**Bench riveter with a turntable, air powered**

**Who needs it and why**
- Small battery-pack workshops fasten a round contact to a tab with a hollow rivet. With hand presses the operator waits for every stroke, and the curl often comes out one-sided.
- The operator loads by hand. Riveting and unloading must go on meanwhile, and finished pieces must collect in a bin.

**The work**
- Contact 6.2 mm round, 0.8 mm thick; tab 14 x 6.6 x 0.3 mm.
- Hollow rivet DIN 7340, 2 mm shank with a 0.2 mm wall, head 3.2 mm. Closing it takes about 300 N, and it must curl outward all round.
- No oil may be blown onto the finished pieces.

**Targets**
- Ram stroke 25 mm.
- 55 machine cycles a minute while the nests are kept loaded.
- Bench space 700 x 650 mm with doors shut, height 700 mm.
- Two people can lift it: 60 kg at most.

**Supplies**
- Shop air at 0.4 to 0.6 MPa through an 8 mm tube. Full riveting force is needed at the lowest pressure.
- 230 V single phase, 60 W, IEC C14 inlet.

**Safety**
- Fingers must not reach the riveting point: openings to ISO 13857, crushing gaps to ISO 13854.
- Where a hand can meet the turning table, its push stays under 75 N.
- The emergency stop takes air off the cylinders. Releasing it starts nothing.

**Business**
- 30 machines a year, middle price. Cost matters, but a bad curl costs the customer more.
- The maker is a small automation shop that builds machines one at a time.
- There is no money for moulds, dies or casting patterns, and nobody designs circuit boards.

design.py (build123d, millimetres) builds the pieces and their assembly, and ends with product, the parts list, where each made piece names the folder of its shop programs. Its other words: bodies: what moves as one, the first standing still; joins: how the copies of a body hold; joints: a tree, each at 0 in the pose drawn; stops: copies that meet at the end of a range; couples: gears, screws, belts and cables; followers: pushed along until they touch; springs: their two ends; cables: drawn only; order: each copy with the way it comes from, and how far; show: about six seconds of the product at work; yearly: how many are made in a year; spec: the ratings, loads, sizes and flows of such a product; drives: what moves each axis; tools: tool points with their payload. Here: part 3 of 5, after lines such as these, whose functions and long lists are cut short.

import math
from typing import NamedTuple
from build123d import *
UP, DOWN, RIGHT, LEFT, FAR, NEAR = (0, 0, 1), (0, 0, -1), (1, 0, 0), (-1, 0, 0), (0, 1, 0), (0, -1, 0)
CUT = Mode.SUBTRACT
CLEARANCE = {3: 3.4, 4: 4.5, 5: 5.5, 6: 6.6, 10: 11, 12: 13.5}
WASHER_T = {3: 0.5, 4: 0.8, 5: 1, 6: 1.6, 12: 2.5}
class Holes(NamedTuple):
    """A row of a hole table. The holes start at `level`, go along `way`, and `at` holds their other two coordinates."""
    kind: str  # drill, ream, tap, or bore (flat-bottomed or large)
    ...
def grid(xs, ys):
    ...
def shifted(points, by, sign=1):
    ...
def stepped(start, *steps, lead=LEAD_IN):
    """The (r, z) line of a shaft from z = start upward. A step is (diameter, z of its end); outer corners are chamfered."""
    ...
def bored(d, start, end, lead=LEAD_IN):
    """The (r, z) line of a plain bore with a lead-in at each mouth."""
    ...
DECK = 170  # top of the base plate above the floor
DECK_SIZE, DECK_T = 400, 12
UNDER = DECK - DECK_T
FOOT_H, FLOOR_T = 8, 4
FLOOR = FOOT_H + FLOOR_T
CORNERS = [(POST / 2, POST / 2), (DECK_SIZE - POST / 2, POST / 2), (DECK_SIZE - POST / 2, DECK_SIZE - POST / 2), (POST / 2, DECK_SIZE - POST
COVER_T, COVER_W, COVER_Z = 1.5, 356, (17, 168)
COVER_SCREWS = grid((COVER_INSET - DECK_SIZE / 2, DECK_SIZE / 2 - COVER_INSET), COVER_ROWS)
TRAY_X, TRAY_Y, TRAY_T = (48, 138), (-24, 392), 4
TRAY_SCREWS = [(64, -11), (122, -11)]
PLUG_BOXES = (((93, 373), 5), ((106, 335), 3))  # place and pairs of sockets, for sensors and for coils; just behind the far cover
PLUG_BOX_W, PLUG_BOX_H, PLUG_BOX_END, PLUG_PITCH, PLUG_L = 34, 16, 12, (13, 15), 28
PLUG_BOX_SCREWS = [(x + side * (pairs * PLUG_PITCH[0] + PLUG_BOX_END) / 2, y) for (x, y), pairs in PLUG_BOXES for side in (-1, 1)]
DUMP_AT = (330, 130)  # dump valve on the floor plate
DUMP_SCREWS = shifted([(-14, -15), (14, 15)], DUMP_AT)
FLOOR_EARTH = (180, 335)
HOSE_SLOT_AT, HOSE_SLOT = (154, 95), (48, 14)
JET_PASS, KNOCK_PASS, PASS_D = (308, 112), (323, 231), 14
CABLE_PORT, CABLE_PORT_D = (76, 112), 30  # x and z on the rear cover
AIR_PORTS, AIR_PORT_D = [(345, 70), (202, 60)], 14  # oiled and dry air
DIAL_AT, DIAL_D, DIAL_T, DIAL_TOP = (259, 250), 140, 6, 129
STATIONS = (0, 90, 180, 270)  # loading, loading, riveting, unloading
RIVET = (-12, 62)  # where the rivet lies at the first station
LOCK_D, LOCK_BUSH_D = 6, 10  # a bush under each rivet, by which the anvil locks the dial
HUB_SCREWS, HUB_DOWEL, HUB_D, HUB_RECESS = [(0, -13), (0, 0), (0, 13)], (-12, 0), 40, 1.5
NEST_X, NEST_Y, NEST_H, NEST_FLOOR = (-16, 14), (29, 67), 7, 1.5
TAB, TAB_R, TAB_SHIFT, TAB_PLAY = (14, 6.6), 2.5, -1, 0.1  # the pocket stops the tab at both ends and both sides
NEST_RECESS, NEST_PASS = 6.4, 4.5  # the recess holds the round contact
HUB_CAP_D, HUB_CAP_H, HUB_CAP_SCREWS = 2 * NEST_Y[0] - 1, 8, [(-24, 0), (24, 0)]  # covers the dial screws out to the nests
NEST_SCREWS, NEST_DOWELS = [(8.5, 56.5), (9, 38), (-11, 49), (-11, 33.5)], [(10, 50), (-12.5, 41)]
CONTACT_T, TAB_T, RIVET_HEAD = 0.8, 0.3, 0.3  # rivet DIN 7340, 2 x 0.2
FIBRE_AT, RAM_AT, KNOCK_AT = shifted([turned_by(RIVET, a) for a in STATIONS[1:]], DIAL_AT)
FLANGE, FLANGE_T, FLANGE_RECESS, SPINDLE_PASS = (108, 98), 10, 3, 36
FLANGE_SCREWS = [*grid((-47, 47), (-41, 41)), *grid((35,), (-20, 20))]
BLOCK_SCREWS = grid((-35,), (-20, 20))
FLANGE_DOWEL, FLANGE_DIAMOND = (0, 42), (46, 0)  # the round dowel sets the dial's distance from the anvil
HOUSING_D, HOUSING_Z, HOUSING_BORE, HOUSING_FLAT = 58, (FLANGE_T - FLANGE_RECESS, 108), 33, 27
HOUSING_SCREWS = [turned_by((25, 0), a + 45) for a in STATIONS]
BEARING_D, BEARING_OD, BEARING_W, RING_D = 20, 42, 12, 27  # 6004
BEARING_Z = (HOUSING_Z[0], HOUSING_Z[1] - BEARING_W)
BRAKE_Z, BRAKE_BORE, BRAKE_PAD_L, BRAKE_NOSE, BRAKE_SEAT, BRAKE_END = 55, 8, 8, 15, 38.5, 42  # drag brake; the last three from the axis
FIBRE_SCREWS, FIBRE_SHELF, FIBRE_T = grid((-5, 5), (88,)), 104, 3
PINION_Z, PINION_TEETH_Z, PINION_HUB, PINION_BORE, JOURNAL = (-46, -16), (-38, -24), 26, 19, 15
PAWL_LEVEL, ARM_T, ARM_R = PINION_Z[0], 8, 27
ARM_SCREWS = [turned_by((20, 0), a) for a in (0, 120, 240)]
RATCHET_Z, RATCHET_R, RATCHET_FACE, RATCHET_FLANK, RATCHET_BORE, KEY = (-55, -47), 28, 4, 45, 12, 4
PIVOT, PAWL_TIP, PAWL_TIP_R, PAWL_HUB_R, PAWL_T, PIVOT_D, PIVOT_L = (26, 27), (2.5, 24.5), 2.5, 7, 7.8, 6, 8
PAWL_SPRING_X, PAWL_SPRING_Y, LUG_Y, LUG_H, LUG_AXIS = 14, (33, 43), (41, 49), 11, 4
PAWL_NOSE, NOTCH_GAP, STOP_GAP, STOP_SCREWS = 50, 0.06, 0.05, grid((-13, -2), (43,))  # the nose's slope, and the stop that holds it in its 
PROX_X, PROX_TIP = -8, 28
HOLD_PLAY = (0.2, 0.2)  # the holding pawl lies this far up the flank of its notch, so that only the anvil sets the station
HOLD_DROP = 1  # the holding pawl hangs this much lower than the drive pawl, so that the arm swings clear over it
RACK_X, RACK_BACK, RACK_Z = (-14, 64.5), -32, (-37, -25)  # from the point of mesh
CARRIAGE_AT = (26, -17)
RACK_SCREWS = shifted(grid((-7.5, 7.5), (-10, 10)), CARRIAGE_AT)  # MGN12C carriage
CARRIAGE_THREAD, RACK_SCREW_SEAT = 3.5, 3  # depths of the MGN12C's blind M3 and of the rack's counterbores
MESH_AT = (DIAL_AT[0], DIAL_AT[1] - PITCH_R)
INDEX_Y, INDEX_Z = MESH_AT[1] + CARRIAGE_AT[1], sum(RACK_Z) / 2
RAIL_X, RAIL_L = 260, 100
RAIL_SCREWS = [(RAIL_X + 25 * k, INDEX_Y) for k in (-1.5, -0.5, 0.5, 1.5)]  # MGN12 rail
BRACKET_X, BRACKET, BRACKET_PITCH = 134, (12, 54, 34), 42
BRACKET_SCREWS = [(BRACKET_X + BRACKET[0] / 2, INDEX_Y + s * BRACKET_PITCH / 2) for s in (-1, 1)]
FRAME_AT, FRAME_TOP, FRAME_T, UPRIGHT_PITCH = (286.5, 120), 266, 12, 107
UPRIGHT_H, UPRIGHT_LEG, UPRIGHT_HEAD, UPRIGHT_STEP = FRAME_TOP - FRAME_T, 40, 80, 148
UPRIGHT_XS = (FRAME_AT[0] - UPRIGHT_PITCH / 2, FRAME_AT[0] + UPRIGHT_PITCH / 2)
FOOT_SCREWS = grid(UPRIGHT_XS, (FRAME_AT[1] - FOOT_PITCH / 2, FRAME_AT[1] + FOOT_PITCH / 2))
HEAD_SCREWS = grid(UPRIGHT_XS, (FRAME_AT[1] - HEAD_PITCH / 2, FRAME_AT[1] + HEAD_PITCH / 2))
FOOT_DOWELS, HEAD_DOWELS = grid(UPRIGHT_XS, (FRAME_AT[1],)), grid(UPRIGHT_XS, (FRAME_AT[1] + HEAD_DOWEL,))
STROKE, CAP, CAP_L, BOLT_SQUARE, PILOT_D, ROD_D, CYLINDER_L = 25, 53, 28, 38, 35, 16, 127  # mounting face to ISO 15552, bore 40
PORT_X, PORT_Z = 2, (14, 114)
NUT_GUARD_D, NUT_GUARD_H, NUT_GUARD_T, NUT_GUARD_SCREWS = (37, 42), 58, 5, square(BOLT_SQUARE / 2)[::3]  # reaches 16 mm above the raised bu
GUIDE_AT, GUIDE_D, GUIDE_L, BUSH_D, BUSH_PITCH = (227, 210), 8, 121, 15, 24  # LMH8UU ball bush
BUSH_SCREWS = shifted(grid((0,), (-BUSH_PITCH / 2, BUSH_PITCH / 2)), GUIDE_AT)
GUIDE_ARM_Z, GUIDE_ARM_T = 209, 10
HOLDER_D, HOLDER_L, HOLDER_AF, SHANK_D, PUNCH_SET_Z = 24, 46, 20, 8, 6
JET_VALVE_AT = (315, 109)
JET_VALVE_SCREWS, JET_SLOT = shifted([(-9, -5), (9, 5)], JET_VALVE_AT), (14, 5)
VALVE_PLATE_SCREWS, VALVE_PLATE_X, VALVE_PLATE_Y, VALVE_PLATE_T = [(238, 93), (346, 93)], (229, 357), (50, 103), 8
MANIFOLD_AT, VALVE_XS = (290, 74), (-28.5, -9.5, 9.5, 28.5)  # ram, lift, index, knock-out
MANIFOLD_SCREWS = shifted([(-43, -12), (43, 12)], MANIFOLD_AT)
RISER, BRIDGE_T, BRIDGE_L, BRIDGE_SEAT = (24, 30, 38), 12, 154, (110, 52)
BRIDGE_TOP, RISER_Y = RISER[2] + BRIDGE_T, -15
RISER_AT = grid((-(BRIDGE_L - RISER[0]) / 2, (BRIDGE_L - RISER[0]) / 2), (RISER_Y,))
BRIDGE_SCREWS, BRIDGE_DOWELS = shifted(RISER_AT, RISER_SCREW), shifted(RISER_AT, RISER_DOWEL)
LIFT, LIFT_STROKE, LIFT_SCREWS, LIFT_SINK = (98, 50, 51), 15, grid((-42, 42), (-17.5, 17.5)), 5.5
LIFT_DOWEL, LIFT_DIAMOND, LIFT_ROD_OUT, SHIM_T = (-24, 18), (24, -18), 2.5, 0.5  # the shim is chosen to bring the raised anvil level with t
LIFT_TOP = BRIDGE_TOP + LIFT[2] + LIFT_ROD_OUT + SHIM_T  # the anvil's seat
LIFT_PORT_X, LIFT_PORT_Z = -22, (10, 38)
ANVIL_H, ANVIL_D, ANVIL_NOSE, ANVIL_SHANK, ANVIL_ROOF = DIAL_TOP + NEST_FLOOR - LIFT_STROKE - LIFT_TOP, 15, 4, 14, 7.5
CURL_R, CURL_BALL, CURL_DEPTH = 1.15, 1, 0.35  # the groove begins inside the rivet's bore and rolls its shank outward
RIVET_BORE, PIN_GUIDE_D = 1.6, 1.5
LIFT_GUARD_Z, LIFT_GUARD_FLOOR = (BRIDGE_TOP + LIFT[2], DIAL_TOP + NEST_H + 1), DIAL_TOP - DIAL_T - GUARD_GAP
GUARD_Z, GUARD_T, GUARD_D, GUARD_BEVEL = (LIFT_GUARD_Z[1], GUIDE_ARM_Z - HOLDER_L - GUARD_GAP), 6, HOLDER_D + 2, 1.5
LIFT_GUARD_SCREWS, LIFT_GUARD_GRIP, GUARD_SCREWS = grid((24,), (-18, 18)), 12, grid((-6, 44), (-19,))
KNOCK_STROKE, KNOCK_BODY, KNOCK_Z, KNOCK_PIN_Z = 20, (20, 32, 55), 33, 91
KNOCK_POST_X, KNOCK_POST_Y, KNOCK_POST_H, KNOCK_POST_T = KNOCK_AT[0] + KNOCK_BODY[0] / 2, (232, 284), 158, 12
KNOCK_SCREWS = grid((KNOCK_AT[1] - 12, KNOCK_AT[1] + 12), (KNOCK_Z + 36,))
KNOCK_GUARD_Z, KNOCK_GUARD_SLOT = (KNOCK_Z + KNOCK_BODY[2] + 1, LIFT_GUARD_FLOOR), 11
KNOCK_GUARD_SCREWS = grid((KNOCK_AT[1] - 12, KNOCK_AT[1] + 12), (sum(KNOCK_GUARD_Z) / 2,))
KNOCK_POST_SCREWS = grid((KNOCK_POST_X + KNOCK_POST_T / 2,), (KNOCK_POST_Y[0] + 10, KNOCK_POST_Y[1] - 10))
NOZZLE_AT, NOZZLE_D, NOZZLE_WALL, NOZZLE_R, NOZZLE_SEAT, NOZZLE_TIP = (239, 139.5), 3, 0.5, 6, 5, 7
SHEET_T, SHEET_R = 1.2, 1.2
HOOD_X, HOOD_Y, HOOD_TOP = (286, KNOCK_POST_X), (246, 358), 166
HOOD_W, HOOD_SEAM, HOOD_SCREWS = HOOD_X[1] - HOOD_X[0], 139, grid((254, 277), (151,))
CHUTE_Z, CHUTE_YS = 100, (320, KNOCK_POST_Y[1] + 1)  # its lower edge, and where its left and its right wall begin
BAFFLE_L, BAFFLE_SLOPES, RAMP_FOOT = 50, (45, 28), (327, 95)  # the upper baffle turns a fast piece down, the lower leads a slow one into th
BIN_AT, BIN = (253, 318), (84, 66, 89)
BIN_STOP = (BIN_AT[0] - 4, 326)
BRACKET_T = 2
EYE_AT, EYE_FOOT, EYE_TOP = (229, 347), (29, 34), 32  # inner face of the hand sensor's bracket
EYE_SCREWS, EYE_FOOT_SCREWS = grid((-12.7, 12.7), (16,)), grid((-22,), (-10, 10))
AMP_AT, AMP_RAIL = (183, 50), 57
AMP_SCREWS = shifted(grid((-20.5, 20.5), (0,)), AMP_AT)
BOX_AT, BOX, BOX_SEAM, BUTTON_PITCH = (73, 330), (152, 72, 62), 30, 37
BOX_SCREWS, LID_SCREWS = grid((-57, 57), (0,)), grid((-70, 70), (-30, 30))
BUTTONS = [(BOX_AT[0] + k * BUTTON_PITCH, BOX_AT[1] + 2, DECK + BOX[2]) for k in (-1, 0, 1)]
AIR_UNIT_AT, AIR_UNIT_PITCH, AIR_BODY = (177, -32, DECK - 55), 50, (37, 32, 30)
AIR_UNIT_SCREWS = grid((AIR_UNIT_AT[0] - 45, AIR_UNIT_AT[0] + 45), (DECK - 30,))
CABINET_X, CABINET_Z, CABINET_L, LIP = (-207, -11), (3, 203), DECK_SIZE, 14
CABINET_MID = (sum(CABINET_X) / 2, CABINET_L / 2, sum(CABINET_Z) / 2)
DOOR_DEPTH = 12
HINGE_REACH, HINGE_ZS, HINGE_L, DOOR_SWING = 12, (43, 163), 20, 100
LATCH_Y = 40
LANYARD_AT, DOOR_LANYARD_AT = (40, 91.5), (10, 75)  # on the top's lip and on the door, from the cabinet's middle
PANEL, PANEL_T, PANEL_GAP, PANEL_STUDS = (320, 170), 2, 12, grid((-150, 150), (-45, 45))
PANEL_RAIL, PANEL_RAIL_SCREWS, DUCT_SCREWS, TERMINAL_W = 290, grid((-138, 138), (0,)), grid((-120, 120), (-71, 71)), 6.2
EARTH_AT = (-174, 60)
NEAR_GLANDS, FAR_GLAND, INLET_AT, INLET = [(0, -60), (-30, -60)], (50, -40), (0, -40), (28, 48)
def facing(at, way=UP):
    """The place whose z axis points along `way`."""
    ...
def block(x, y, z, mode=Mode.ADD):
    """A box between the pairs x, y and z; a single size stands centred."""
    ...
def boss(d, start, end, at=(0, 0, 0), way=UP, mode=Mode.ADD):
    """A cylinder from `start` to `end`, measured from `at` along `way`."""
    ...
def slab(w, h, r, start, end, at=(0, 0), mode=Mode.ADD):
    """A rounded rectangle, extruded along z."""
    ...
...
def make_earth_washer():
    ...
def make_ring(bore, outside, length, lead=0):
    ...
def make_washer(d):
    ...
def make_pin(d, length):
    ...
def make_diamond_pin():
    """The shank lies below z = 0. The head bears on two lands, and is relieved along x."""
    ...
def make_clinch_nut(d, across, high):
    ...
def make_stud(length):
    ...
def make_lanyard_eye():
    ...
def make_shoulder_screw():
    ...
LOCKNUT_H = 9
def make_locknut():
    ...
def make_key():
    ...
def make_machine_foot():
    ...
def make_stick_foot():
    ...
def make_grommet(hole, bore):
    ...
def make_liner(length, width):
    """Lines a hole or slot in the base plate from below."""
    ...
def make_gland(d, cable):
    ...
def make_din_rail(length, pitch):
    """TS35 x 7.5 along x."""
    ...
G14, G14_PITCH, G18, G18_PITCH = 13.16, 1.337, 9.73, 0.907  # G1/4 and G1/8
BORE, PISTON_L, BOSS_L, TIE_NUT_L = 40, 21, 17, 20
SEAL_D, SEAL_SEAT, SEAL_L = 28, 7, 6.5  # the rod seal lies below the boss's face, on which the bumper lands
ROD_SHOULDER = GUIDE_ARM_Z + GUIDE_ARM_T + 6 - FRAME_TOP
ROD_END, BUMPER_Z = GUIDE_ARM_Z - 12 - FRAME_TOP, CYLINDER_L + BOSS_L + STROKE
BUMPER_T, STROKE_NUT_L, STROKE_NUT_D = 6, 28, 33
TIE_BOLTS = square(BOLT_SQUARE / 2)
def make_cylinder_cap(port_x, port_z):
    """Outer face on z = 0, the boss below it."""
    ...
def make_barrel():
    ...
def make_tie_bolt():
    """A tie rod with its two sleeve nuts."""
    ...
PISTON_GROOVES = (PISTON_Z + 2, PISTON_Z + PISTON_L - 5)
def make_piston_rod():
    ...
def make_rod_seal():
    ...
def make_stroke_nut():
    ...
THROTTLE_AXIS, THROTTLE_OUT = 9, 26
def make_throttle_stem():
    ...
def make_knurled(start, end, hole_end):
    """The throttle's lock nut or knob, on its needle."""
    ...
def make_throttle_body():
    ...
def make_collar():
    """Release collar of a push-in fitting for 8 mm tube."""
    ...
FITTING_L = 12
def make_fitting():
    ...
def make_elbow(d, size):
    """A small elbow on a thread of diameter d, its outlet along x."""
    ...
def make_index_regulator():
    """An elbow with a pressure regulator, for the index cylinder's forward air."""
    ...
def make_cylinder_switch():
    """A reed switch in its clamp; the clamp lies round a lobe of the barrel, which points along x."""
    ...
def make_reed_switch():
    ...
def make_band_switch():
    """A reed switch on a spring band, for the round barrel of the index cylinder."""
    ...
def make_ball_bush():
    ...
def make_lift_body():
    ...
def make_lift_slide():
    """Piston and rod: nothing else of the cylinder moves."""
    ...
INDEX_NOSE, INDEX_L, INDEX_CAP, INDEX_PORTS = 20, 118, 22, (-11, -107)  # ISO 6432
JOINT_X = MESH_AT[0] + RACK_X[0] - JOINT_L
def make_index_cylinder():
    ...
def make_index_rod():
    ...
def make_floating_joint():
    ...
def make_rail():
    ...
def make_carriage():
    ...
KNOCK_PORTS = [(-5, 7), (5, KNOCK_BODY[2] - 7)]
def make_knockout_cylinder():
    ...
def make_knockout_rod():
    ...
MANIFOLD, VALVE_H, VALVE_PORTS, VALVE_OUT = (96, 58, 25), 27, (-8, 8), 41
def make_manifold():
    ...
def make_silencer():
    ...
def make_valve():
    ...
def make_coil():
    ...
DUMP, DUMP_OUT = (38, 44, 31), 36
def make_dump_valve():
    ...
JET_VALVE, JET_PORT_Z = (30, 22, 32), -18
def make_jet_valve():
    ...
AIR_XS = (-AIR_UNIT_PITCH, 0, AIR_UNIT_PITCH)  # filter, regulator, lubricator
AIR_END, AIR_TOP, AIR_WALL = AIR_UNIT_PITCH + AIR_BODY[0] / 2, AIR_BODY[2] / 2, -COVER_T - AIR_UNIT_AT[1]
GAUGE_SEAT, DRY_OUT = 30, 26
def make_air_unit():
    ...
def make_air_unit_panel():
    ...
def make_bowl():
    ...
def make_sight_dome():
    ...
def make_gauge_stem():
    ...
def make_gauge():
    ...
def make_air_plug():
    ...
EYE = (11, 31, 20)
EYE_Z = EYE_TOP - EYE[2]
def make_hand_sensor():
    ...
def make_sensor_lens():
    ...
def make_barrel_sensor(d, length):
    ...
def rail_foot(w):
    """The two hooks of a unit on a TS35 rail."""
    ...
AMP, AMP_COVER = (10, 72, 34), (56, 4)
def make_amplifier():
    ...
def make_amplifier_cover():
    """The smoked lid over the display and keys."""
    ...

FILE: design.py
def plug_sockets(pairs):
    return grid([(k - (pairs - 1) / 2) * PLUG_PITCH[0] for k in range(pairs)], (-PLUG_PITCH[1] / 2, PLUG_PITCH[1] / 2))


def socket_threads(pairs):
    return Holes("tap", 8, plug_sockets(pairs), PLUG_BOX_H, 7, pitch=1)  # IEC 61076-2-104


def make_plug_box(pairs):
    length = pairs * PLUG_PITCH[0] + 2 * PLUG_BOX_END
    with BuildPart() as box:
        slab(length, PLUG_BOX_W, 3, 0, PLUG_BOX_H)
        drill(socket_threads(pairs), Holes("drill", CLEARANCE[4], grid(((PLUG_BOX_END - length) / 2, (length - PLUG_BOX_END) / 2), (0,)), PLUG_BOX_H, PLUG_BOX_H))
    return box.part


def make_lead_plug():  # its three pins key it, and only its ring turns
    with BuildPart() as plug:
        revolve(section(stepped(-6, (8, 0), (10, 8), (9, PLUG_L - 6), (6, PLUG_L))), Axis.Z)
    return plug.part


def make_rail_stop():
    with BuildPart() as stop:
        block(5, 42, (7.5, 16))
        rail_foot(5)
    return stop.part


def make_duct():
    with BuildPart() as duct:
        block(264, 25, (0, 40))
        block(264, 22, (1.5, 40), CUT)
        with Locations((0, 0, 24)):
            with GridLocations(12, 1, 21, 1):
                Box(7, 25, 32, mode=CUT)
        drill(Holes("drill", CLEARANCE[4], [(x, 0) for x, _ in DUCT_SCREWS[:2]], 1.5, 1.5))
    return duct.part


def make_inlet():
    with BuildPart() as inlet:
        slab(48, INLET[1] + 6, 4, 0, 3)
        slab(INLET[0] - 0.4, INLET[1] - 0.4, 2, -24, 0)
        slab(23, 16, 2, -12, 3, (0, -11), CUT)
        for x, y in ((-7, -13), (0, -9), (7, -13)):
            block((x - 1, x + 1), (y - 2, y + 2), (-12, 0))
        slab(20, 13, 1, 3, 6, (0, 15))
        drill(Holes("drill", CLEARANCE[3], shifted(INLET_SCREWS, INLET_AT, -1), 3, 3))
    return inlet.part


BOX_WALL, BOX_PORT = 2.5, (-23, 14)  # gland in the far wall
BOX_POST_HOLES = Holes("tap", 4, LID_SCREWS, BOX_SEAM, 12)


def box_shell(z0, z1, room):
    slab(*BOX[:2], 5, z0, z1)
    with BuildSketch(Plane.XY.offset(room[0])) as inside:
        RectangleRounded(BOX[0] - 2 * BOX_WALL, BOX[1] - 2 * BOX_WALL, 3)
        circles(LID_SCREWS, 11)
    extrude(inside.sketch, room[1] - room[0], mode=CUT)


def make_button_box():
    with BuildPart() as box:
        box_shell(0, BOX_SEAM, (BOX_WALL, BOX_SEAM))
        drill(BOX_POST_HOLES, Holes("drill", CLEARANCE[4], BOX_SCREWS, BOX_WALL, BOX_WALL), Holes("drill", 12.2, [BOX_PORT], BOX[1] / 2, BOX_WALL, NEAR))
    return box.part


def make_button_box_lid():
    with BuildPart() as lid:
        box_shell(BOX_SEAM, BOX[2], (BOX_SEAM, BOX[2] - BOX_WALL))
        fillet(lid.edges().group_by(Axis.Z)[-1], 1.5)
        drill(Holes("drill", CLEARANCE[4], LID_SCREWS, BOX[2], BOX[2] - BOX_SEAM), Holes("bore", 8, LID_SCREWS, BOX[2], 3, blind=True))
        for x, y in shifted([p[:2] for p in BUTTONS], BOX_AT, -1):  # holes and key notches to IEC 60947-5-1
            boss(22.3, BOX_SEAM, BOX[2], (x, y, 0), mode=CUT)
            block((x - 1.6, x + 1.6), (y, y + 13), (BOX[2] - BOX_WALL, BOX[2]), CUT)
    return lid.part


LEGEND_T, BEZEL_H, BUTTON_TRAVEL = 2, 12, 4


def make_legend_plate():
    with BuildPart() as plate:
        with BuildSketch():
            Circle(15.5)
            Rectangle(31, 32, align=(Align.CENTER, Align.MIN))
            Circle(11.15, mode=CUT)
        extrude(amount=LEGEND_T)
        block(3.1, (11.2, 12.9), (-2, 0))
        block(26, (17, 29), (LEGEND_T - 0.5, LEGEND_T), CUT)
    return plate.part


def make_legend_card():
    with BuildPart() as card:
        block(26, (17, 29), (LEGEND_T - 0.5, LEGEND_T))
    return card.part


def make_bezel():
    with BuildPart() as bezel:
        revolve(section(stepped(-18, (22, LEGEND_T), (29, BEZEL_H), lead=1.5), [(0, -18), (0, -14), (8, -14), (8, -7), (5, -7), (5, 2), (9, 2), (9, 4), (12, 4), (12, BEZEL_H)]), Axis.Z)
    return bezel.part


def make_contact_block():
    with BuildPart() as contacts:
        slab(30, 40, 2, -42, -BOX_WALL)
        boss(22, -18, 0, mode=CUT)
    return contacts.part


def plunger(*top):
    """The moving core of a 22 mm control, with the (r, z) line of its head."""
    revolve(section([(7.9, -14 + BUTTON_TRAVEL), (7.9, -7), (4.9, -7), (4.9, 4 + BUTTON_TRAVEL), (11.9, 4 + BUTTON_TRAVEL), *top]), Axis.Z)


def make_stop_mushroom():
    with BuildPart() as mushroom:
        plunger((11.9, 17), (20, 17), (20, 25))
        fillet(mushroom.edges().group_by(Axis.Z)[-1], 5)
    return mushroom.part


def make_start_button():
    with BuildPart() as button:
        plunger((11.9, BEZEL_H))
    return button.part


def make_mode_knob():
    with BuildPart() as knob:
        plunger((11.9, BEZEL_H + 1))
        with BuildSketch(Plane.XY.offset(BEZEL_H + 1)):
            SlotOverall(25, 6, rotation=52)
        extrude(amount=11, taper=4)
    return knob.part


CLIP_Z, CLIP_T = HINGE_L + 0.1, 0.7


def make_hinge_pin():
    with BuildPart() as half:
        boss(9.6, -HINGE_L, 0)
        block((2, 8), (-HINGE_REACH, -1), (-HINGE_L, 0))
        revolve(section(stepped(-1, (5, CLIP_Z), (4, CLIP_Z + CLIP_T + 0.05), (5, HINGE_L + 2.5), lead=0)), Axis.Z)
    return half.part


def make_hinge_socket():
    with BuildPart() as half:
        boss(9.6, 0, HINGE_L)
        block((-8, -2), (-HINGE_REACH, -1), (0, HINGE_L))
        boss(5.1, 0, HINGE_L, mode=CUT)
    return half.part


def make_hinge_clip():
    with BuildPart() as clip:
        revolve(section(stepped(0, (9, CLIP_T), lead=0), bored(4, 0, CLIP_T, 0)), Axis.Z)
        block((0, 5), 3.4, (0, CLIP_T), CUT)
    return clip.part


CAM_Z = DOOR_DEPTH + 2 * SHEET_T + 0.5  # the tongue passes 0.5 behind the flange
LATCH_HOLE = Holes("tap", 5, [(0, 0)], CAM_Z + 2.5, 9)


def make_latch_body():
    with BuildPart() as body:
        revolve(section(stepped(-5, (28, 0), (19, CAM_Z - 0.1), lead=1), [(8.1, -5), (8.1, -1), (6.05, -1), (6.05, CAM_Z - 0.1)]), Axis.Z)
    return body.part


def make_latch_plug():
    with BuildPart() as plug:
        revolve(section(stepped(-5, (16, -1), (12, CAM_Z), lead=0.3)), Axis.Z)
        block(8, 8, (CAM_Z, CAM_Z + 2.5))
        block(2, 16, (-5, -2.5), CUT)
        drill(LATCH_HOLE)
    return plug.part


def make_latch_cam():
    with BuildPart() as cam:
        with BuildSketch(Plane.XY.offset(CAM_Z)):
            with Locations((-12, 0)):
                SlotCenterToCenter(24, 17)
            Rectangle(8, 8, mode=CUT)
        extrude(amount=3)
        block(8, 8, (CAM_Z + 2.5, CAM_Z + 3))
        boss(CLEARANCE[5], CAM_Z, CAM_Z + 3, mode=CUT)
    return cam.part


def make_cable_tie(d, apart):
    """Drawn tight round two leads of diameter d, or round one."""
    with BuildPart() as tie:
        with BuildSketch():
            for across, mode in ((d + 2, Mode.ADD), (d, CUT)):
                SlotCenterToCenter(apart, across, mode=mode) if apart else Circle(across / 2, mode=mode)
        extrude(amount=1.25, both=True)
        block(((d + apart) / 2 + 0.5, (d + apart) / 2 + 4.5), 4, 4)
    return tie.part


def make_loose_tab():
    with BuildPart() as tab:
        slab(TAB[1], 24, TAB_R, 0, TAB_T)
    return tab.part


def make_workpiece():
    """A round contact, a tab and their rivet. The rivet is drawn as set; before that its shank stands 1.2 mm longer"""
    with BuildPart() as work:
        boss(NEST_RECESS - 2 * TAB_PLAY, 0, CONTACT_T)
        slab(*TAB, TAB_R, CONTACT_T, CONTACT_T + TAB_T, (TAB_SHIFT, 0))
        boss(3.2, CONTACT_T + TAB_T, CONTACT_T + TAB_T + RIVET_HEAD)
        boss(2 * CURL_R + 0.8, -0.15, 0)
        boss(RIVET_BORE, -1, 2, mode=CUT)
    return work.part


# ================================================================ places
def deck(xy, z=0):
    """A point z above the top of the base plate."""
    return (xy[0], xy[1], DECK + z)


def on(points, z, way=UP):
    """Places at the given points of the plan, z above the top of the base plate."""
    return [facing(deck(p, z), way) for p in points]


def flat(points, z=0, way=UP):
    return [facing((*p, z), way) for p in points]


def relieved_toward(dowel, pin):
    """The place of a diamond pin, its x axis along the line to the round dowel."""
    return Pos(*pin) * Rot(0, 0, math.degrees(math.atan2(dowel[1] - pin[1], dowel[0] - pin[0])))


SPINDLE, LIFT_BASE, LIFT_FACE = Pos(deck(DIAL_AT)), Pos(deck(RAM_AT, BRIDGE_TOP)), Pos(deck(RAM_AT, LIFT_TOP))
NESTS = [Pos(deck(DIAL_AT, DIAL_TOP)) * Rot(0, 0, a) for a in STATIONS]
DRIVE_SIDE = Pos(deck(DIAL_AT, PAWL_LEVEL))
BLOCK_FACE = DRIVE_SIDE * Pos(0, 0, -HOLD_DROP)
HOLD_SIDE = BLOCK_FACE * Rot(0, 0, STATIONS[1]) * Pos(*HOLD_PLAY)
BRAKE = SPINDLE * facing((0, 0, BRAKE_Z), FAR)
CYLINDER = Pos(deck(RAM_AT, FRAME_TOP))
THROTTLES = [CYLINDER * facing((PORT_X, -CAP / 2, z), NEAR) * Rot(0, 0, angle) for z, angle in zip(PORT_Z, (180, 230))]
CYLINDER_SWITCHES = [CYLINDER * Pos(side * BOLT_SQUARE / 2, BOLT_SQUARE / 2, z) * Rot(0, 0, 90 - 45 * side) * Rot(180, 0, 0) for side, z in ((-1, 84), (1, 56))]
INDEX = facing((BRACKET_X, INDEX_Y, DECK + INDEX_Z), RIGHT)
INDEX_ELBOWS = [INDEX * facing((0, -13.5, z), NEAR) * Rot(0, 0, 180) for z in INDEX_PORTS]
LIFT_ELBOWS = [LIFT_BASE * facing((LIFT_PORT_X, -LIFT[1] / 2, z), NEAR) * Rot(0, 0, 180) for z in LIFT_PORT_Z]
KNOCK = Pos(deck(KNOCK_AT, KNOCK_Z))
KNOCK_ELBOWS = [KNOCK * facing((x, -KNOCK_BODY[1] / 2, z), NEAR) * Rot(0, 0, -90) for x, z in KNOCK_PORTS]
NOZZLE_ELBOW = facing((KNOCK_POST_X + KNOCK_POST_T, NOZZLE_AT[0], DECK + NOZZLE_AT[1]), RIGHT) * Rot(0, 0, 180)
ISLAND = Pos(*MANIFOLD_AT, UNDER - VALVE_PLATE_T)
VALVES = [ISLAND * Pos(x, 0, -MANIFOLD[2]) for x in VALVE_XS]
JET, DUMP_VALVE = Pos(deck(JET_VALVE_AT, UPRIGHT_H)), Pos(*DUMP_AT, FLOOR)
COILS = [v * facing((0, MANIFOLD[1] / 2, -VALVE_H / 2), FAR) for v in VALVES]
DUMP_COIL, JET_COIL = DUMP_VALVE * facing((-DUMP[0] / 2, 0, DUMP[2] / 2), LEFT), JET * facing((0, 0, -JET_VALVE[2]), DOWN) * Rot(0, 0, 90)
AIR = Pos(AIR_UNIT_AT)
AIR_FITTINGS = [AIR * facing((side * AIR_END, 0, 0), (side, 0, 0)) for side in (-1, 1)]
AIR_PLUG = facing((-150, -75, 8), LEFT)
REAR, *SIDES = [Pos(DECK_SIZE / 2, DECK_SIZE / 2, 0) * Rot(0, 0, a) * facing((0, -DECK_SIZE / 2, 0), NEAR) for a in (0, 90, 180)]
SENSOR_BOX, COIL_BOX = (Pos(*at, FLOOR + TRAY_T) for at, _ in PLUG_BOXES)
PLUGS = [box * place for box, (_, pairs) in zip((SENSOR_BOX, COIL_BOX), PLUG_BOXES) for place in flat(plug_sockets(pairs), PLUG_BOX_H)]
GUARD, LIFT_GUARD = Pos(deck(RAM_AT, GUARD_Z[0])), Pos(deck(RAM_AT, LIFT_GUARD_Z[0]))
BAFFLE_FEET = ((HOOD_Y[1] - SHEET_T, HOOD_TOP - SHEET_T - BAFFLE_L * math.sin(math.radians(BAFFLE_SLOPES[0]))), RAMP_FOOT)
BAFFLES = [Pos(deck((sum(HOOD_X) / 2, y), z)) * Rot(180 - slope, 0, 0) for (y, z), slope in zip(BAFFLE_FEET, BAFFLE_SLOPES)]
EYE_BRACKET, HAND_SENSOR = Pos(deck(EYE_AT)), Pos(deck(EYE_AT, EYE_Z)) * Pos(-EYE[0] / 2, 0, 0)
AMP_RAIL_AT, AMPLIFIER = Pos(deck(AMP_AT)), Pos(deck(AMP_AT)) * Pos(-2, 0, 0)
FIBRE_TOP, FIBRE_L, PROX_L = DIAL_TOP - DIAL_T - 2, 30, 40
PROX = HOLD_SIDE * facing((PROX_X, PROX_TIP, -PROX_AXIS), NEAR)
BUTTON_BOX = Pos(deck(BOX_AT))
BOX_GLAND = BUTTON_BOX * facing((BOX_PORT[0], BOX[1] / 2, BOX_PORT[1]), FAR)
BIN_BASE = Pos(deck(BIN_AT)) * Pos(BIN[0] / 2, BIN[1] / 2, 0)
CABINET = facing((CABINET_X[1], *CABINET_MID[1:]), LEFT)
NEAR_END, FAR_END = facing((CABINET_MID[0], 0, CABINET_MID[2]), FAR), facing((CABINET_MID[0], CABINET_L, CABINET_MID[2]), NEAR)
GLANDS = [NEAR_END * facing((-x, z, 0), DOWN) for x, z in NEAR_GLANDS]
SMALL_GLAND = FAR_END * facing((*FAR_GLAND, 0), DOWN)
DOOR = facing((CABINET_X[0] - DOOR_DEPTH, *CABINET_MID[1:]), RIGHT)
LANYARD_STUDS = [facing((CABINET_X[0] + SHEET_T, *shifted([LANYARD_AT], CABINET_MID[1:])[0]), LEFT) * Rot(0, 0, 180), DOOR * Pos(*DOOR_LANYARD_AT)]
LATCH = DOOR * Pos(LATCH_Y - CABINET_L / 2, 0, 0)
PANEL_FACE = CABINET * Pos(0, 0, PANEL_GAP + PANEL_T)
EARTHS_X, BREAKER_X, SUPPLY_X, RELAY_X, PLC_X, TERMINALS_X = -128, -94, -49, -11, 42, 113  # along the cabinet's rail
REEDS = [LIFT_BASE * Pos(LIFT[0] / 2 - 2.5, 7.5, 20), LIFT_BASE * Pos(LIFT[0] / 2 - 2.5, -7.5, 5), KNOCK * Pos(0, KNOCK_BODY[1] / 2 + 2, 6)]  # lift up, lift down, knock-out down
INDEX_SWITCHES = [INDEX * Pos(0, 0, -45), INDEX * Pos(0, 0, -72) * Rot(0, 180, 0)]  # forward, back
HOSE_TIES = [facing((177.2, 125.6, 369), (2, 2, 10)) * Rot(0, 0, 24), facing((155.8, 104, 238), (1.3, 1.1, 10)) * Rot(0, 0, 135)]
LEAD_TIES = [facing((344.5, 154, 452), (-3, -10, -1)), facing((223.5, 316, 191), (0, 10, 0)), facing((219, 287, 196), (4, 9, -2))]
CABLE_TIES = [facing((244, 113.5, 444.5), (10, 2, 1)), facing((193.5, 239, 199), (4, 10, 0)), facing((160, 157, 191), (4, 10, 1)), facing((231, 204, 569), (-2.5, 0, 10)) * Rot(0, 0, 20)]
LOOSE_TAB = Pos(deck((81, 161))) * Rot(0, 0, 11)

if __name__ == "__main__":
    cap = {size: make_cap_screw(*size) for size in [(3, 12), (3, 16), (4, 6), (4, 12), (4, 20), (4, 30), (4, 35), (4, 40), (5, 8), (5, 12), (5, 16), (5, 20), (5, 55),
                                                    (6, 10), (6, 14), (6, 20), (6, 25), (6, 35), (6, 60), (12, 35)]}
    button = {size: make_button_screw(*size) for size in [(3, 8), (4, 6), (4, 10), (4, 40), (5, 10), (5, 16)]}
    washer = {d: make_washer(d) for d in WASHER_T}
    nut_m3, lock_nut, nut_m12, clinch_m4, clinch_m6 = make_nut(3, 5.5, 2.4), make_lock_nut(), make_nut(12, 18, 6), make_clinch_nut(4, 7.9, 2), make_clinch_nut(6, 11, 4)
    dowel, diamond_pin, nest_dowel, nest_screw, housing_screw = make_pin(5, 16), make_diamond_pin(), make_pin(2.5, 10), make_nest_screw(), make_sunk_screw(4, 16)
    post, foot, side_cover, riser, nest, pawl = make_post(), make_machine_foot(), make_side_cover(), make_riser(), make_nest(), make_pawl()
    inner_ring, outer_ring = make_ring(BEARING_D, RING_D, BEARING_W, 0.3), make_ring(RING_D + 0.1, BEARING_OD, BEARING_W, 0.3)
    pawl_spring, shoulder_screw, spring_screw = make_pawl_spring(), make_shoulder_screw(), make_set_screw(6, LUG_Y[1] - PAWL_SPRING_Y[1])
    lock_bush, workpiece, tie_bolt, rod_seal = make_ring(LOCK_D, LOCK_BUSH_D, DIAL_T, 0.4), make_workpiece(), make_tie_bolt(), make_rod_seal()
    rod_bush, piston_seal, throttle_stem, throttle_body = make_ring(ROD_D + 0.04, ROD_D + 3, BOSS_L - SEAL_SEAT + 2), make_ring(BORE - 6, BORE + 1, 3, 0.6), make_throttle_stem(), make_throttle_body()
    collar, fitting, elbow, small_elbow, cylinder_switch, reed = make_collar(), make_fitting(), make_elbow(G18, 12), make_elbow(5, 8), make_cylinder_switch(), make_reed_switch()

    valve, coil, silencer, air_panel, bowl, bin_wall = make_valve(), make_coil(), make_silencer(), make_air_unit_panel(), make_bowl(), make_bin_wall()
    legend, card, bezel, contacts = make_legend_plate(), make_legend_card(), make_bezel(), make_contact_block()
    spacer, standoff, stud, duct, stick_foot = make_cabinet_spacer(), make_ring(4, STANDOFF_D, PANEL_GAP), make_stud(12), make_duct(), make_stick_foot()
    gland, gland_nut, hinge_pin, hinge_socket = make_gland(16, 7), make_nut(16, 20, 5), make_hinge_pin(), make_hinge_socket()
    small_gland, small_gland_nut, liner, band_switch = make_gland(12, 5), make_nut(12, 15, 5), make_liner(PASS_D, PASS_D), make_band_switch()
    throttle_knob, throttle_nut, cable_tie, hose_tie, lead_tie = make_knurled(31, 37, 32), make_knurled(20.5, 23.5, 23.5), make_cable_tie(4, 3.5), make_cable_tie(8, 10), make_cable_tie(4, 0)
    earth_washer, lead_plug, baffle, hinge_clip, tube_grommet = make_earth_washer(), make_lead_plug(), make_baffle(), make_hinge_clip(), make_grommet(AIR_PORT_D, AIR_PORT_D - 4)
    wide_washer, fibre_nut, short_stud, lanyard_eye = make_ring(4.3, 16, 1), make_nut(6, 10, 3.2), make_stud(10), make_lanyard_eye()
    pawl_sides, earths = (DRIVE_SIDE, HOLD_SIDE), (CABINET * Pos(*EARTH_AT), DOOR * Pos(*DOOR_EARTH_AT))
    flange_screws, block_screws, bridge_screws = shifted(FLANGE_SCREWS, DIAL_AT), shifted(BLOCK_SCREWS, DIAL_AT), shifted(BRIDGE_SCREWS, RAM_AT)

    assembly = Compound(children=[
        Pos(0, 0, DECK) * make_base_plate(),  # Base plate-1
        Pos(0, 0, FOOT_H) * make_floor_plate(),  # Floor plate-1
        Pos(*HOSE_SLOT_AT, UNDER) * make_liner(*HOSE_SLOT),  # Slot liner-1
        *[place * liner for place in flat([JET_PASS, KNOCK_PASS], UNDER)],  # Hole liner
        *[place * earth_washer for place in (Pos(*FLOOR_EARTH, FLOOR), *(at * Pos(0, 0, SHEET_T) for at in earths))],  # Earth washer
        Pos(*FLOOR_EARTH, FLOOR + WASHER_T[4]) * cap[4, 6],  # Earth screw-1
        *[Pos(*p, FLOOR) * Rot(0, 0, a) * post for p, a in zip(CORNERS, STATIONS)],  # Post
        *[place * foot for place in flat(CORNERS)],  # Machine foot
        *[place * washer[12] for place in on(CORNERS, 0)],  # Corner washer
        *[place * cap[12, 35] for place in on(CORNERS, WASHER_T[12])],  # Corner screw
        REAR * make_rear_cover(),  # Rear cover-1
        *[place * side_cover for place in SIDES],  # Side cover
        *[side * place * button[5, 10] for side in (REAR, *SIDES) for place in flat(COVER_SCREWS, COVER_T)],  # Cover screw
        facing((CABLE_PORT[0], 0, CABLE_PORT[1]), NEAR) * make_grommet(CABLE_PORT_D, CABLE_PORT_D - 4),  # Cable grommet-1
        *[facing((x, 0, z), NEAR) * tube_grommet for x, z in AIR_PORTS],  # Tube grommet
        Pos(0, 0, FLOOR) * make_terminal_tray(),  # Terminal tray-1
        *[place * washer[6] for place in flat(TRAY_SCREWS, FLOOR + TRAY_T)],  # Tray washer
        *[place * cap[6, 14] for place in flat(TRAY_SCREWS, FLOOR + TRAY_T + WASHER_T[6])],  # Tray screw
        *[place * clinch_m6 for place in flat(TRAY_SCREWS, FOOT_H, DOWN)],  # Tray nut
        SENSOR_BOX * make_plug_box(PLUG_BOXES[0][1]),  # Sensor box-1
        COIL_BOX * make_plug_box(PLUG_BOXES[1][1]),  # Coil box-1
        *[place * cap[4, 20] for place in flat(PLUG_BOX_SCREWS, FLOOR + TRAY_T + PLUG_BOX_H)],  # Plug box screw
        *[place * lead_plug for place in PLUGS],  # Lead plug

        SPINDLE * Pos(*FLANGE_DOWEL, -8) * dowel,  # Housing plate dowel-1
        SPINDLE * relieved_toward(FLANGE_DOWEL, FLANGE_DIAMOND) * Rot(180, 0, 0) * diamond_pin,  # Diamond pin-1
        SPINDLE * make_housing_plate(),  # Housing plate-1
        *[place * washer[6] for place in on(flange_screws + block_screws, FLANGE_T)],  # Housing plate washer
        *[place * cap[6, 20] for place in on(flange_screws, FLANGE_T + WASHER_T[6])],  # Housing plate screw
        *[place * cap[6, 35] for place in on(block_screws, FLANGE_T + WASHER_T[6])],  # Pawl block screw
        SPINDLE * make_spindle_housing(),  # Spindle housing-1
        *[place * housing_screw for place in on(shifted(HOUSING_SCREWS, DIAL_AT), 0.1, DOWN)],  # Housing screw
        *[SPINDLE * Pos(0, 0, z) * outer_ring for z in BEARING_Z],  # Bearing outer ring
        *[SPINDLE * Pos(0, 0, z) * inner_ring for z in BEARING_Z],  # Bearing inner ring
        SPINDLE * Pos(0, 0, SEAT_Z[0]) * make_bearing_spacer(),  # Bearing spacer-1
        SPINDLE * make_spindle(),  # Spindle-1
        SPINDLE * Pos(0, 0, BEARING_Z[0] - LOCKNUT_H) * make_locknut(),  # Spindle locknut-1
        BRAKE * Pos(0, 0, RING_D / 2) * make_brake_pad(),  # Brake pad-1
        BRAKE * Pos(0, 0, RING_D / 2 + BRAKE_PAD_L) * make_brake_spring(),  # Brake spring-1
        BRAKE * Pos(0, 0, BRAKE_NOSE) * make_brake_screw(),  # Brake screw-1
        SPINDLE * Pos(*HUB_DOWEL, HUB_Z[1] - 5.5) * make_pin(3, 10),  # Hub dowel-1
        NESTS[0] * make_dial(),  # Dial-1
        *[NESTS[0] * place * washer[5] for place in flat(HUB_SCREWS)],  # Dial washer
        *[NESTS[0] * place * cap[5, 12] for place in flat(HUB_SCREWS, WASHER_T[5])],  # Dial screw
        NESTS[0] * make_hub_cap(),  # Hub cap-1
        *[NESTS[0] * place * nest_screw for place in flat(HUB_CAP_SCREWS, HUB_CAP_H - 0.05)],  # Hub cap screw
        *[station * Pos(*RIVET, -DIAL_T) * lock_bush for station in NESTS],  # Lock bush
        *[station * place * nest_dowel for station in NESTS for place in flat(NEST_DOWELS, -5)],  # Nest dowel
        *[station * nest for station in NESTS],  # Nest
        *[station * place * nest_screw for station in NESTS for place in flat(NEST_SCREWS, NEST_H - 0.05)],  # Nest screw
        *[station * Pos(*RIVET, NEST_FLOOR) * workpiece for station in NESTS[:3]],  # Workpiece

        SPINDLE * make_pinion(),  # Pinion-1
        SPINDLE * Pos(0, 0, PINION_Z[0]) * make_ring(JOURNAL, PINION_BUSH_D, PINION_Z[1] - PINION_Z[0], 0.3),  # Pinion bush-1
        DRIVE_SIDE * make_pawl_arm(),  # Pawl arm-1
        *[DRIVE_SIDE * place * cap[4, 12] for place in flat(ARM_SCREWS, 4.5, DOWN)],  # Pawl arm screw
        SPINDLE * Pos(0, 0, RATCHET_Z[1]) * make_ring(JOURNAL + 0.2, PINION_HUB, 1),  # Thrust washer-1
        SPINDLE * Pos(KEY_SEAT, 0, KEY_TOP) * make_key(),  # Key-1
        SPINDLE * Pos(0, 0, RATCHET_Z[0]) * make_ratchet(),  # Ratchet-1
        SPINDLE * Pos(0, 0, RATCHET_Z[0] - END_WASHER_T) * make_end_washer(),  # End washer-1
        SPINDLE * facing((0, 0, RATCHET_Z[0] - END_WASHER_T), DOWN) * cap[4, 12],  # End screw-1
        HOLD_SIDE * make_pawl_block(),  # Pawl block-1
        BLOCK_FACE * Pos(0, 0, -PIVOT_L) * make_pawl_stop(),  # Pawl stop-1
        *[BLOCK_FACE * place * cap[5, 16] for place in flat(STOP_SCREWS, -PIVOT_L, DOWN)],  # Pawl stop screw
        *[side * Pos(0, 0, -PIVOT_L) * pawl for side in pawl_sides],  # Pawl
        *[side * facing((*PIVOT, -PIVOT_L), DOWN) * shoulder_screw for side in pawl_sides],  # Pawl pivot
        *[side * facing((PAWL_SPRING_X, PAWL_SPRING_Y[0], -LUG_AXIS), FAR) * pawl_spring for side in pawl_sides],  # Pawl spring
        *[side * facing((PAWL_SPRING_X, LUG_Y[1], -LUG_AXIS), FAR) * spring_screw for side in pawl_sides],  # Pawl spring screw
        PROX * make_barrel_sensor(8, PROX_L),  # Ratchet switch-1
        PROX * Pos(0, 0, PROX_TIP - LUG_Y[1] - 4) * make_nut(8, 13, 4),  # Ratchet switch nut-1
        Pos(RAIL_X, INDEX_Y, UNDER) * make_rail(),  # Rail-1
        *[place * cap[3, 12] for place in flat(RAIL_SCREWS, UNDER - 3.5, DOWN)],  # Rail screw
        Pos(*shifted([CARRIAGE_AT], MESH_AT)[0], UNDER) * make_carriage(),  # Carriage-1
        Pos(deck(MESH_AT, RACK_Z[0])) * make_rack(),  # Rack-1
        *[place * cap[3, 12] for place in on(shifted(RACK_SCREWS, MESH_AT), RACK_Z[0] + RACK_SCREW_SEAT, DOWN)],  # Rack screw
        INDEX * make_cylinder_bracket(),  # Cylinder bracket-1
        *[place * cap[4, 40] for place in flat(BRACKET_SCREWS, UNDER - BRACKET[2], DOWN)],  # Cylinder bracket screw
        INDEX * make_index_cylinder(),  # Index cylinder-1
        INDEX * make_index_rod(),  # Index rod-1
        INDEX * Pos(0, 0, BRACKET[0]) * make_nut(22, 29, 7),  # Index cylinder nut-1
        INDEX * Pos(0, 0, JOINT_X - BRACKET_X - 4) * make_nut(8, 13, 4),  # Index rod nut-1
        INDEX * Pos(0, 0, JOINT_X - BRACKET_X) * make_floating_joint(),  # Floating joint-1

        *[place * dowel for z in (-8, RISER[2] - 9) for place in on(shifted(BRIDGE_DOWELS, RAM_AT), z)],  # Riser dowel
        *[place * riser for place in on(shifted(RISER_AT, RAM_AT), 0)],  # Riser
        LIFT_BASE * Pos(0, 0, -BRIDGE_T) * make_bridge(),  # Bridge-1
        *[place * washer[6] for place in on(bridge_screws, BRIDGE_TOP)],  # Bridge washer
        *[place * cap[6, 60] for place in on(bridge_screws, BRIDGE_TOP + WASHER_T[6])],  # Bridge screw
        LIFT_BASE * make_lift_body(),  # Lift cylinder-1
        LIFT_BASE * make_lift_slide(),  # Lift slide-1
        LIFT_BASE * Pos(*LIFT_DOWEL, -11) * dowel,  # Lift dowel-1
        LIFT_BASE * relieved_toward(LIFT_DOWEL, LIFT_DIAMOND) * diamond_pin,  # Diamond pin-2
        *[LIFT_BASE * place * cap[5, 55] for place in flat(LIFT_SCREWS, LIFT[2] - LIFT_SINK)],  # Lift screw
        *[place * elbow for place in LIFT_ELBOWS + INDEX_ELBOWS[:1]],  # Small throttle
        INDEX_ELBOWS[1] * make_index_regulator(),  # Index regulator-1
        LIFT_FACE * Pos(0, 0, -SHIM_T) * make_ring(ANVIL_PILOT, ANVIL_D, SHIM_T),  # Anvil shim-1
        LIFT_FACE * make_anvil(),  # Anvil-1
        LIFT_FACE * Pos(0, 0, ANVIL_ROOF) * make_centring_pin(),  # Centring pin-1
        LIFT_FACE * Pos(0, 0, 4 - ANVIL_SHANK) * make_pin_spring(),  # Pin spring-1
        LIFT_FACE * facing((0, 0, -ANVIL_SHANK), DOWN) * make_set_screw(4, 4),  # Anvil plug-1
        LIFT_GUARD * make_lift_guard(),  # Lift guard-1
        *[LIFT_GUARD * place * cap[5, 20] for place in flat(LIFT_GUARD_SCREWS, LIFT_GUARD_GRIP)],  # Lift guard screw
        GUARD * make_finger_guard(),  # Finger guard-1
        *[GUARD * place * button[5, 16] for place in flat(GUARD_SCREWS, GUARD_T)],  # Guard screw

        *[place * dowel for place in on(FOOT_DOWELS, -8) + on(HEAD_DOWELS, UPRIGHT_H - 9)],  # Upright dowel
        facing((UPRIGHT_XS[0] - FRAME_T / 2, FRAME_AT[1], DECK), RIGHT) * make_left_upright(),  # Left upright-1
        facing((UPRIGHT_XS[1] - FRAME_T / 2, FRAME_AT[1], DECK), RIGHT) * make_right_upright(),  # Right upright-1
        *[place * cap[6, 25] for place in flat(FOOT_SCREWS, UNDER, DOWN)],  # Upright screw
        Pos(0, 0, DECK + FRAME_TOP) * make_top_plate(),  # Top plate-1
        *[place * washer[6] for place in on(HEAD_SCREWS, FRAME_TOP)],  # Top plate washer
        *[place * cap[6, 25] for place in on(HEAD_SCREWS, FRAME_TOP + WASHER_T[6])],  # Top plate screw
        CYLINDER * make_cylinder_cap(PORT_X, PORT_Z[0]),  # Front cap-1
        CYLINDER * Pos(0, 0, CYLINDER_L) * Rot(0, 180, 0) * make_cylinder_cap(-PORT_X, CYLINDER_L - PORT_Z[1]),  # Rear cap-1
        CYLINDER * Pos(0, 0, CAP_L) * make_barrel(),  # Barrel-1
        *[CYLINDER * place * tie_bolt for place in flat(TIE_BOLTS)],  # Tie bolt
        *[CYLINDER * facing((0, 0, z), way) * rod_seal for z, way in ((SEAL_SEAT - BOSS_L, DOWN), (CYLINDER_L + BOSS_L - SEAL_SEAT, UP))],  # Rod seal
        *[CYLINDER * Pos(0, 0, z) * rod_bush for z in (SEAL_SEAT - BOSS_L, CYLINDER_L - 2)],  # Rod bush
        CYLINDER * make_piston_rod(),  # Piston rod-1
        *[CYLINDER * Pos(0, 0, z) * piston_seal for z in PISTON_GROOVES],  # Piston seal
        CYLINDER * Pos(0, 0, PISTON_GROOVES[0] + 5) * make_ring(BORE - 8, BORE - 0.1, PISTON_GROOVES[1] - PISTON_GROOVES[0] - 7),  # Wear band-1
        CYLINDER * Pos(0, 0, BUMPER_Z) * make_ring(ROD_D, STROKE_NUT_D, BUMPER_T, 0.5),  # Bumper-1
        CYLINDER * Pos(0, 0, BUMPER_Z + BUMPER_T) * make_stroke_nut(),  # Stroke nut-1
        CYLINDER * Pos(0, 0, CYLINDER_L) * make_nut_guard(),  # Nut guard-1
        *[CYLINDER * place * cap[6, 14] for place in flat(NUT_GUARD_SCREWS, CYLINDER_L + NUT_GUARD_T)],  # Nut guard screw
        *[CYLINDER * Pos(0, 0, z) * nut_m12 for z in (ROD_SHOULDER - 6, BUMPER_Z + BUMPER_T + STROKE_NUT_L)],  # Rod nut
        *[CYLINDER * place * cap[6, 25] for place in flat(TIE_BOLTS, -FRAME_T, DOWN)],  # Cylinder screw
        *[place * throttle_stem for place in THROTTLES],  # Throttle stem
        *[place * throttle_knob for place in THROTTLES],  # Throttle knob
        *[place * throttle_nut for place in THROTTLES],  # Throttle nut
        *[place * throttle_body for place in THROTTLES],  # Throttle body
        *[place * facing((THROTTLE_OUT, 0, THROTTLE_AXIS), RIGHT) * collar for place in THROTTLES],  # Throttle collar
        *[place * cylinder_switch for place in CYLINDER_SWITCHES],  # Ram switch
        *[place * reed for place in REEDS],  # Reed switch
        *[place * band_switch for place in INDEX_SWITCHES],  # Index switch
        Pos(deck(GUIDE_AT, FRAME_TOP)) * make_ball_bush(),  # Ball bush-1
        *[place * cap[3, 12] for place in on(BUSH_SCREWS, FRAME_TOP + 2)],  # Ball bush screw
        Pos(deck(RAM_AT, GUIDE_ARM_Z)) * make_guide_arm(),  # Guide arm-1
        Pos(deck(GUIDE_AT, GUIDE_ARM_Z)) * make_pin(GUIDE_D, GUIDE_L),  # Guide rod-1
        Pos(deck(RAM_AT, GUIDE_ARM_Z - HOLDER_L)) * make_punch_holder(),  # Punch holder-1
        Pos(deck(RAM_AT, GUIDE_ARM_Z - HOLDER_L)) * make_punch(),  # Punch-1
        Pos(deck(RAM_AT, GUIDE_ARM_Z - HOLDER_L)) * facing((PUNCH_NECK_D / 2 + 8, 0, PUNCH_SET_Z), RIGHT) * make_set_screw(4, 8),  # Punch screw-1

        facing((KNOCK_POST_X, 0, DECK), RIGHT) * make_knockout_post(),  # Knockout post-1
        *[place * cap[6, 25] for place in flat(KNOCK_POST_SCREWS, UNDER, DOWN)],  # Knockout post screw
        KNOCK * make_knockout_cylinder(),  # Knockout cylinder-1
        KNOCK * make_knockout_rod(),  # Knockout rod-1
        Pos(deck(KNOCK_AT, KNOCK_PIN_Z)) * make_knockout_pin(),  # Knockout pin-1
        Pos(deck(KNOCK_AT, KNOCK_GUARD_Z[0])) * make_knockout_guard(),  # Knockout guard-1
        *[facing((KNOCK_POST_X - KNOCK_BODY[0], y, DECK + z), LEFT) * cap[4, 30] for y, z in KNOCK_SCREWS + KNOCK_GUARD_SCREWS],  # Knockout screw
        *[place * small_elbow for place in KNOCK_ELBOWS],  # Knockout throttle
        NOZZLE_ELBOW * small_elbow,  # Elbow-1
        Pos(KNOCK_POST_X, NOZZLE_AT[0], DECK + NOZZLE_AT[1]) * make_nozzle(),  # Nozzle-1
        Pos(HOOD_X[1], 0, DECK + HOOD_TOP) * Rot(0, 180, 0) * make_hood(),  # Hood-1
        facing(deck((HOOD_X[0], HOOD_Y[1]), CHUTE_Z), NEAR) * make_chute(),  # Chute-1
        *[place * baffle for place in BAFFLES],  # Baffle
        *[facing((HOOD_X[1] - SHEET_T, y, DECK + z), LEFT) * button[4, 10] for y, z in HOOD_SCREWS],  # Hood screw
        BIN_BASE * make_bin_floor(),  # Bin floor-1
        *[BIN_BASE * Rot(0, 0, a) * facing((BIN[0] / 2, -BIN[1] / 2, SHEET_T), FAR) * bin_wall for a in (0, 180)],  # Bin wall
        Pos(deck(BIN_STOP)) * cap[4, 12],  # Bin stop-1

        Pos(0, 0, UNDER) * make_valve_plate(),  # Valve plate-1
        *[place * washer[6] for place in on(VALVE_PLATE_SCREWS, 0)],  # Valve plate washer
        *[place * cap[6, 20] for place in on(VALVE_PLATE_SCREWS, WASHER_T[6])],  # Valve plate screw
        ISLAND * make_manifold(),  # Manifold-1
        *[ISLAND * facing((-MANIFOLD[0] / 2, y, -MANIFOLD[2] / 2), LEFT) * silencer for y in (-20, 20)],  # Silencer
        *[place * valve for place in VALVES],  # Valve
        *[place * coil for place in COILS],  # Valve coil
        *[place * cap[4, 30] for place in flat(MANIFOLD_SCREWS, UNDER - VALVE_PLATE_T - MANIFOLD[2], DOWN)],  # Manifold screw
        DUMP_VALVE * make_dump_valve(),  # Dump valve-1
        DUMP_COIL * coil,  # Dump valve coil-1
        *[place * cap[4, 35] for place in flat(DUMP_SCREWS, FLOOR + DUMP[2])],  # Dump valve screw
        JET * make_jet_valve(),  # Jet valve-1
        JET_COIL * coil,  # Jet valve coil-1
        *[place * wide_washer for place in on(JET_VALVE_SCREWS, FRAME_TOP)],  # Jet valve washer
        *[place * washer[4] for place in on(JET_VALVE_SCREWS, FRAME_TOP + 1)],  # Jet screw washer
        *[place * cap[4, 20] for place in on(JET_VALVE_SCREWS, FRAME_TOP + 1 + WASHER_T[4])],  # Jet valve screw
        AIR * make_air_unit(),  # Air unit-1
        *[AIR * facing((x, side * AIR_BODY[1] / 2, 0), (0, side, 0)) * air_panel for side in (-1, 1) for x in AIR_XS if x or side > 0],  # Air unit panel
        *[AIR * Pos(x, 0, -AIR_TOP) * bowl for x in AIR_XS[::2]],  # Bowl
        AIR * Pos(AIR_UNIT_PITCH, 0, AIR_TOP + 3) * make_sight_dome(),  # Sight dome-1
        AIR * facing((0, -GAUGE_SEAT, 0), NEAR) * make_gauge_stem(),  # Gauge stem-1
        AIR * facing((0, -GAUGE_SEAT, 0), NEAR) * make_gauge(),  # Gauge-1
        *[place * fitting for place in AIR_FITTINGS],  # Fitting
        *[place * Pos(0, 0, FITTING_L) * collar for place in AIR_FITTINGS],  # Fitting collar
        *[facing((x, -COVER_T - 3, z), NEAR) * cap[6, 10] for x, z in AIR_UNIT_SCREWS],  # Air unit screw
        *[facing((x, 0, z), FAR) * clinch_m6 for x, z in AIR_UNIT_SCREWS],  # Air unit nut
        AIR_PLUG * make_air_plug(),  # Air plug-1
        *[place * hose_tie for place in HOSE_TIES],  # Hose tie
        *[place * lead_tie for place in LEAD_TIES],  # Lead tie
        *[place * cable_tie for place in CABLE_TIES],  # Cable tie
        LOOSE_TAB * make_loose_tab(),  # Loose tab-1

        EYE_BRACKET * make_hand_sensor_bracket(),  # Hand sensor bracket-1
        *[EYE_BRACKET * place * cap[3, 12] for place in flat(EYE_FOOT_SCREWS, BRACKET_T)],  # Sensor bracket screw
        HAND_SENSOR * make_hand_sensor(),  # Hand sensor-1
        HAND_SENSOR * Pos(0, 0, EYE[2] - 1) * make_sensor_lens(),  # Sensor lens-1
        *[EYE_BRACKET * facing((-EYE[0], y, z), LEFT) * cap[3, 16] for y, z in EYE_SCREWS],  # Hand sensor screw
        *[EYE_BRACKET * facing((BRACKET_T, y, z), RIGHT) * nut_m3 for y, z in EYE_SCREWS],  # Hand sensor nut
        SPINDLE * Pos(-HOUSING_FLAT, 0, FIBRE_SHELF) * Rot(0, 180, 0) * make_fibre_bracket(),  # Fibre bracket-1
        *[SPINDLE * facing((-HOUSING_FLAT - FIBRE_T, y, z), LEFT) * cap[4, 12] for y, z in FIBRE_SCREWS],  # Fibre bracket screw
        Pos(deck(FIBRE_AT, FIBRE_TOP)) * make_barrel_sensor(6, FIBRE_L),  # Fibre head-1
        *[Pos(deck(FIBRE_AT, z)) * fibre_nut for z in (FIBRE_SHELF, FIBRE_SHELF - FIBRE_T - 3.2)],  # Fibre head nut
        AMP_RAIL_AT * make_din_rail(AMP_RAIL, math.dist(*AMP_SCREWS)),  # Amplifier rail-1
        *[place * button[4, 10] for place in on(AMP_SCREWS, 1)],  # Amplifier rail screw
        AMPLIFIER * make_amplifier(),  # Fibre amplifier-1
        AMPLIFIER * make_amplifier_cover(),  # Amplifier cover-1
        AMPLIFIER * Pos(-AMP[0] / 2 - 2.5, 0, 0) * make_rail_stop(),  # Rail stop-1
        BUTTON_BOX * make_button_box(),  # Button box-1
        *[BUTTON_BOX * place * button[4, 10] for place in flat(BOX_SCREWS, BOX_WALL)],  # Button box screw
        BUTTON_BOX * make_button_box_lid(),  # Button box lid-1

        *[BUTTON_BOX * place * button[4, 40] for place in flat(LID_SCREWS, BOX[2] - 3)],  # Lid screw
        *[Pos(p) * legend for p in BUTTONS],  # Legend plate
        *[Pos(p) * card for p in BUTTONS],  # Legend card
        Pos(BUTTONS[0]) * contacts,  # Stop contacts-1
        Pos(BUTTONS[1]) * contacts,  # Start contacts-1
        Pos(BUTTONS[2]) * contacts,  # Contact block-1
        Pos(BUTTONS[0]) * bezel,  # Stop bezel-1
        Pos(BUTTONS[0]) * make_stop_mushroom(),  # Stop mushroom-1
        Pos(BUTTONS[1]) * bezel,  # Start bezel-1
        Pos(BUTTONS[1]) * make_start_button(),  # Start button-1
        Pos(BUTTONS[2]) * bezel,  # Mode bezel-1
        Pos(BUTTONS[2]) * make_mode_knob(),  # Mode knob-1

        CABINET * make_cabinet_shell(),  # Cabinet shell-1
        Pos(CABINET_X[0], CABINET_L / 2, CABINET_Z[1]) * Rot(180, 0, 0) * make_cabinet_top(),  # Cabinet top-1
        NEAR_END * make_cabinet_near_end(),  # Cabinet near end-1
        FAR_END * make_cabinet_far_end(),  # Cabinet far end-1
        *[CABINET * place * spacer for place in flat(CABINET_SCREWS, 0, DOWN)],  # Cabinet spacer
        *[CABINET * place * cap[5, 20] for place in flat(CABINET_SCREWS, SHEET_T)],  # Cabinet screw
        *[place * stick_foot for place in flat(grid((CABINET_X[0] + 20,), (30, CABINET_L - 30)), CABINET_Z[0])],  # Cabinet foot
        *[CABINET * place * standoff for place in flat(PANEL_STUDS)],  # Standoff
        *[place * stud for place in earths],  # Earth stud
        *[place * Pos(0, 0, SHEET_T + WASHER_T[4]) * lock_nut for place in earths],  # Earth nut
        CABINET * Pos(0, 0, PANEL_GAP) * make_mounting_panel(),  # Mounting panel-1
        *[CABINET * place * clinch_m4 for place in flat(PANEL_RAIL_SCREWS + DUCT_SCREWS, PANEL_GAP, DOWN)],  # Panel nut
        *[PANEL_FACE * place * cap[4, 12] for place in flat(PANEL_STUDS)],  # Panel screw
        PANEL_FACE * make_din_rail(PANEL_RAIL, math.dist(*PANEL_RAIL_SCREWS)),  # Panel rail-1
        *[PANEL_FACE * place * button[4, 6] for place in flat(PANEL_RAIL_SCREWS, 1)],  # Panel rail screw
        *[PANEL_FACE * Pos(0, y, 0) * duct for _, y in DUCT_SCREWS[::2]],  # Duct
        *[PANEL_FACE * place * button[4, 6] for place in flat(DUCT_SCREWS, 1.5)],  # Duct screw
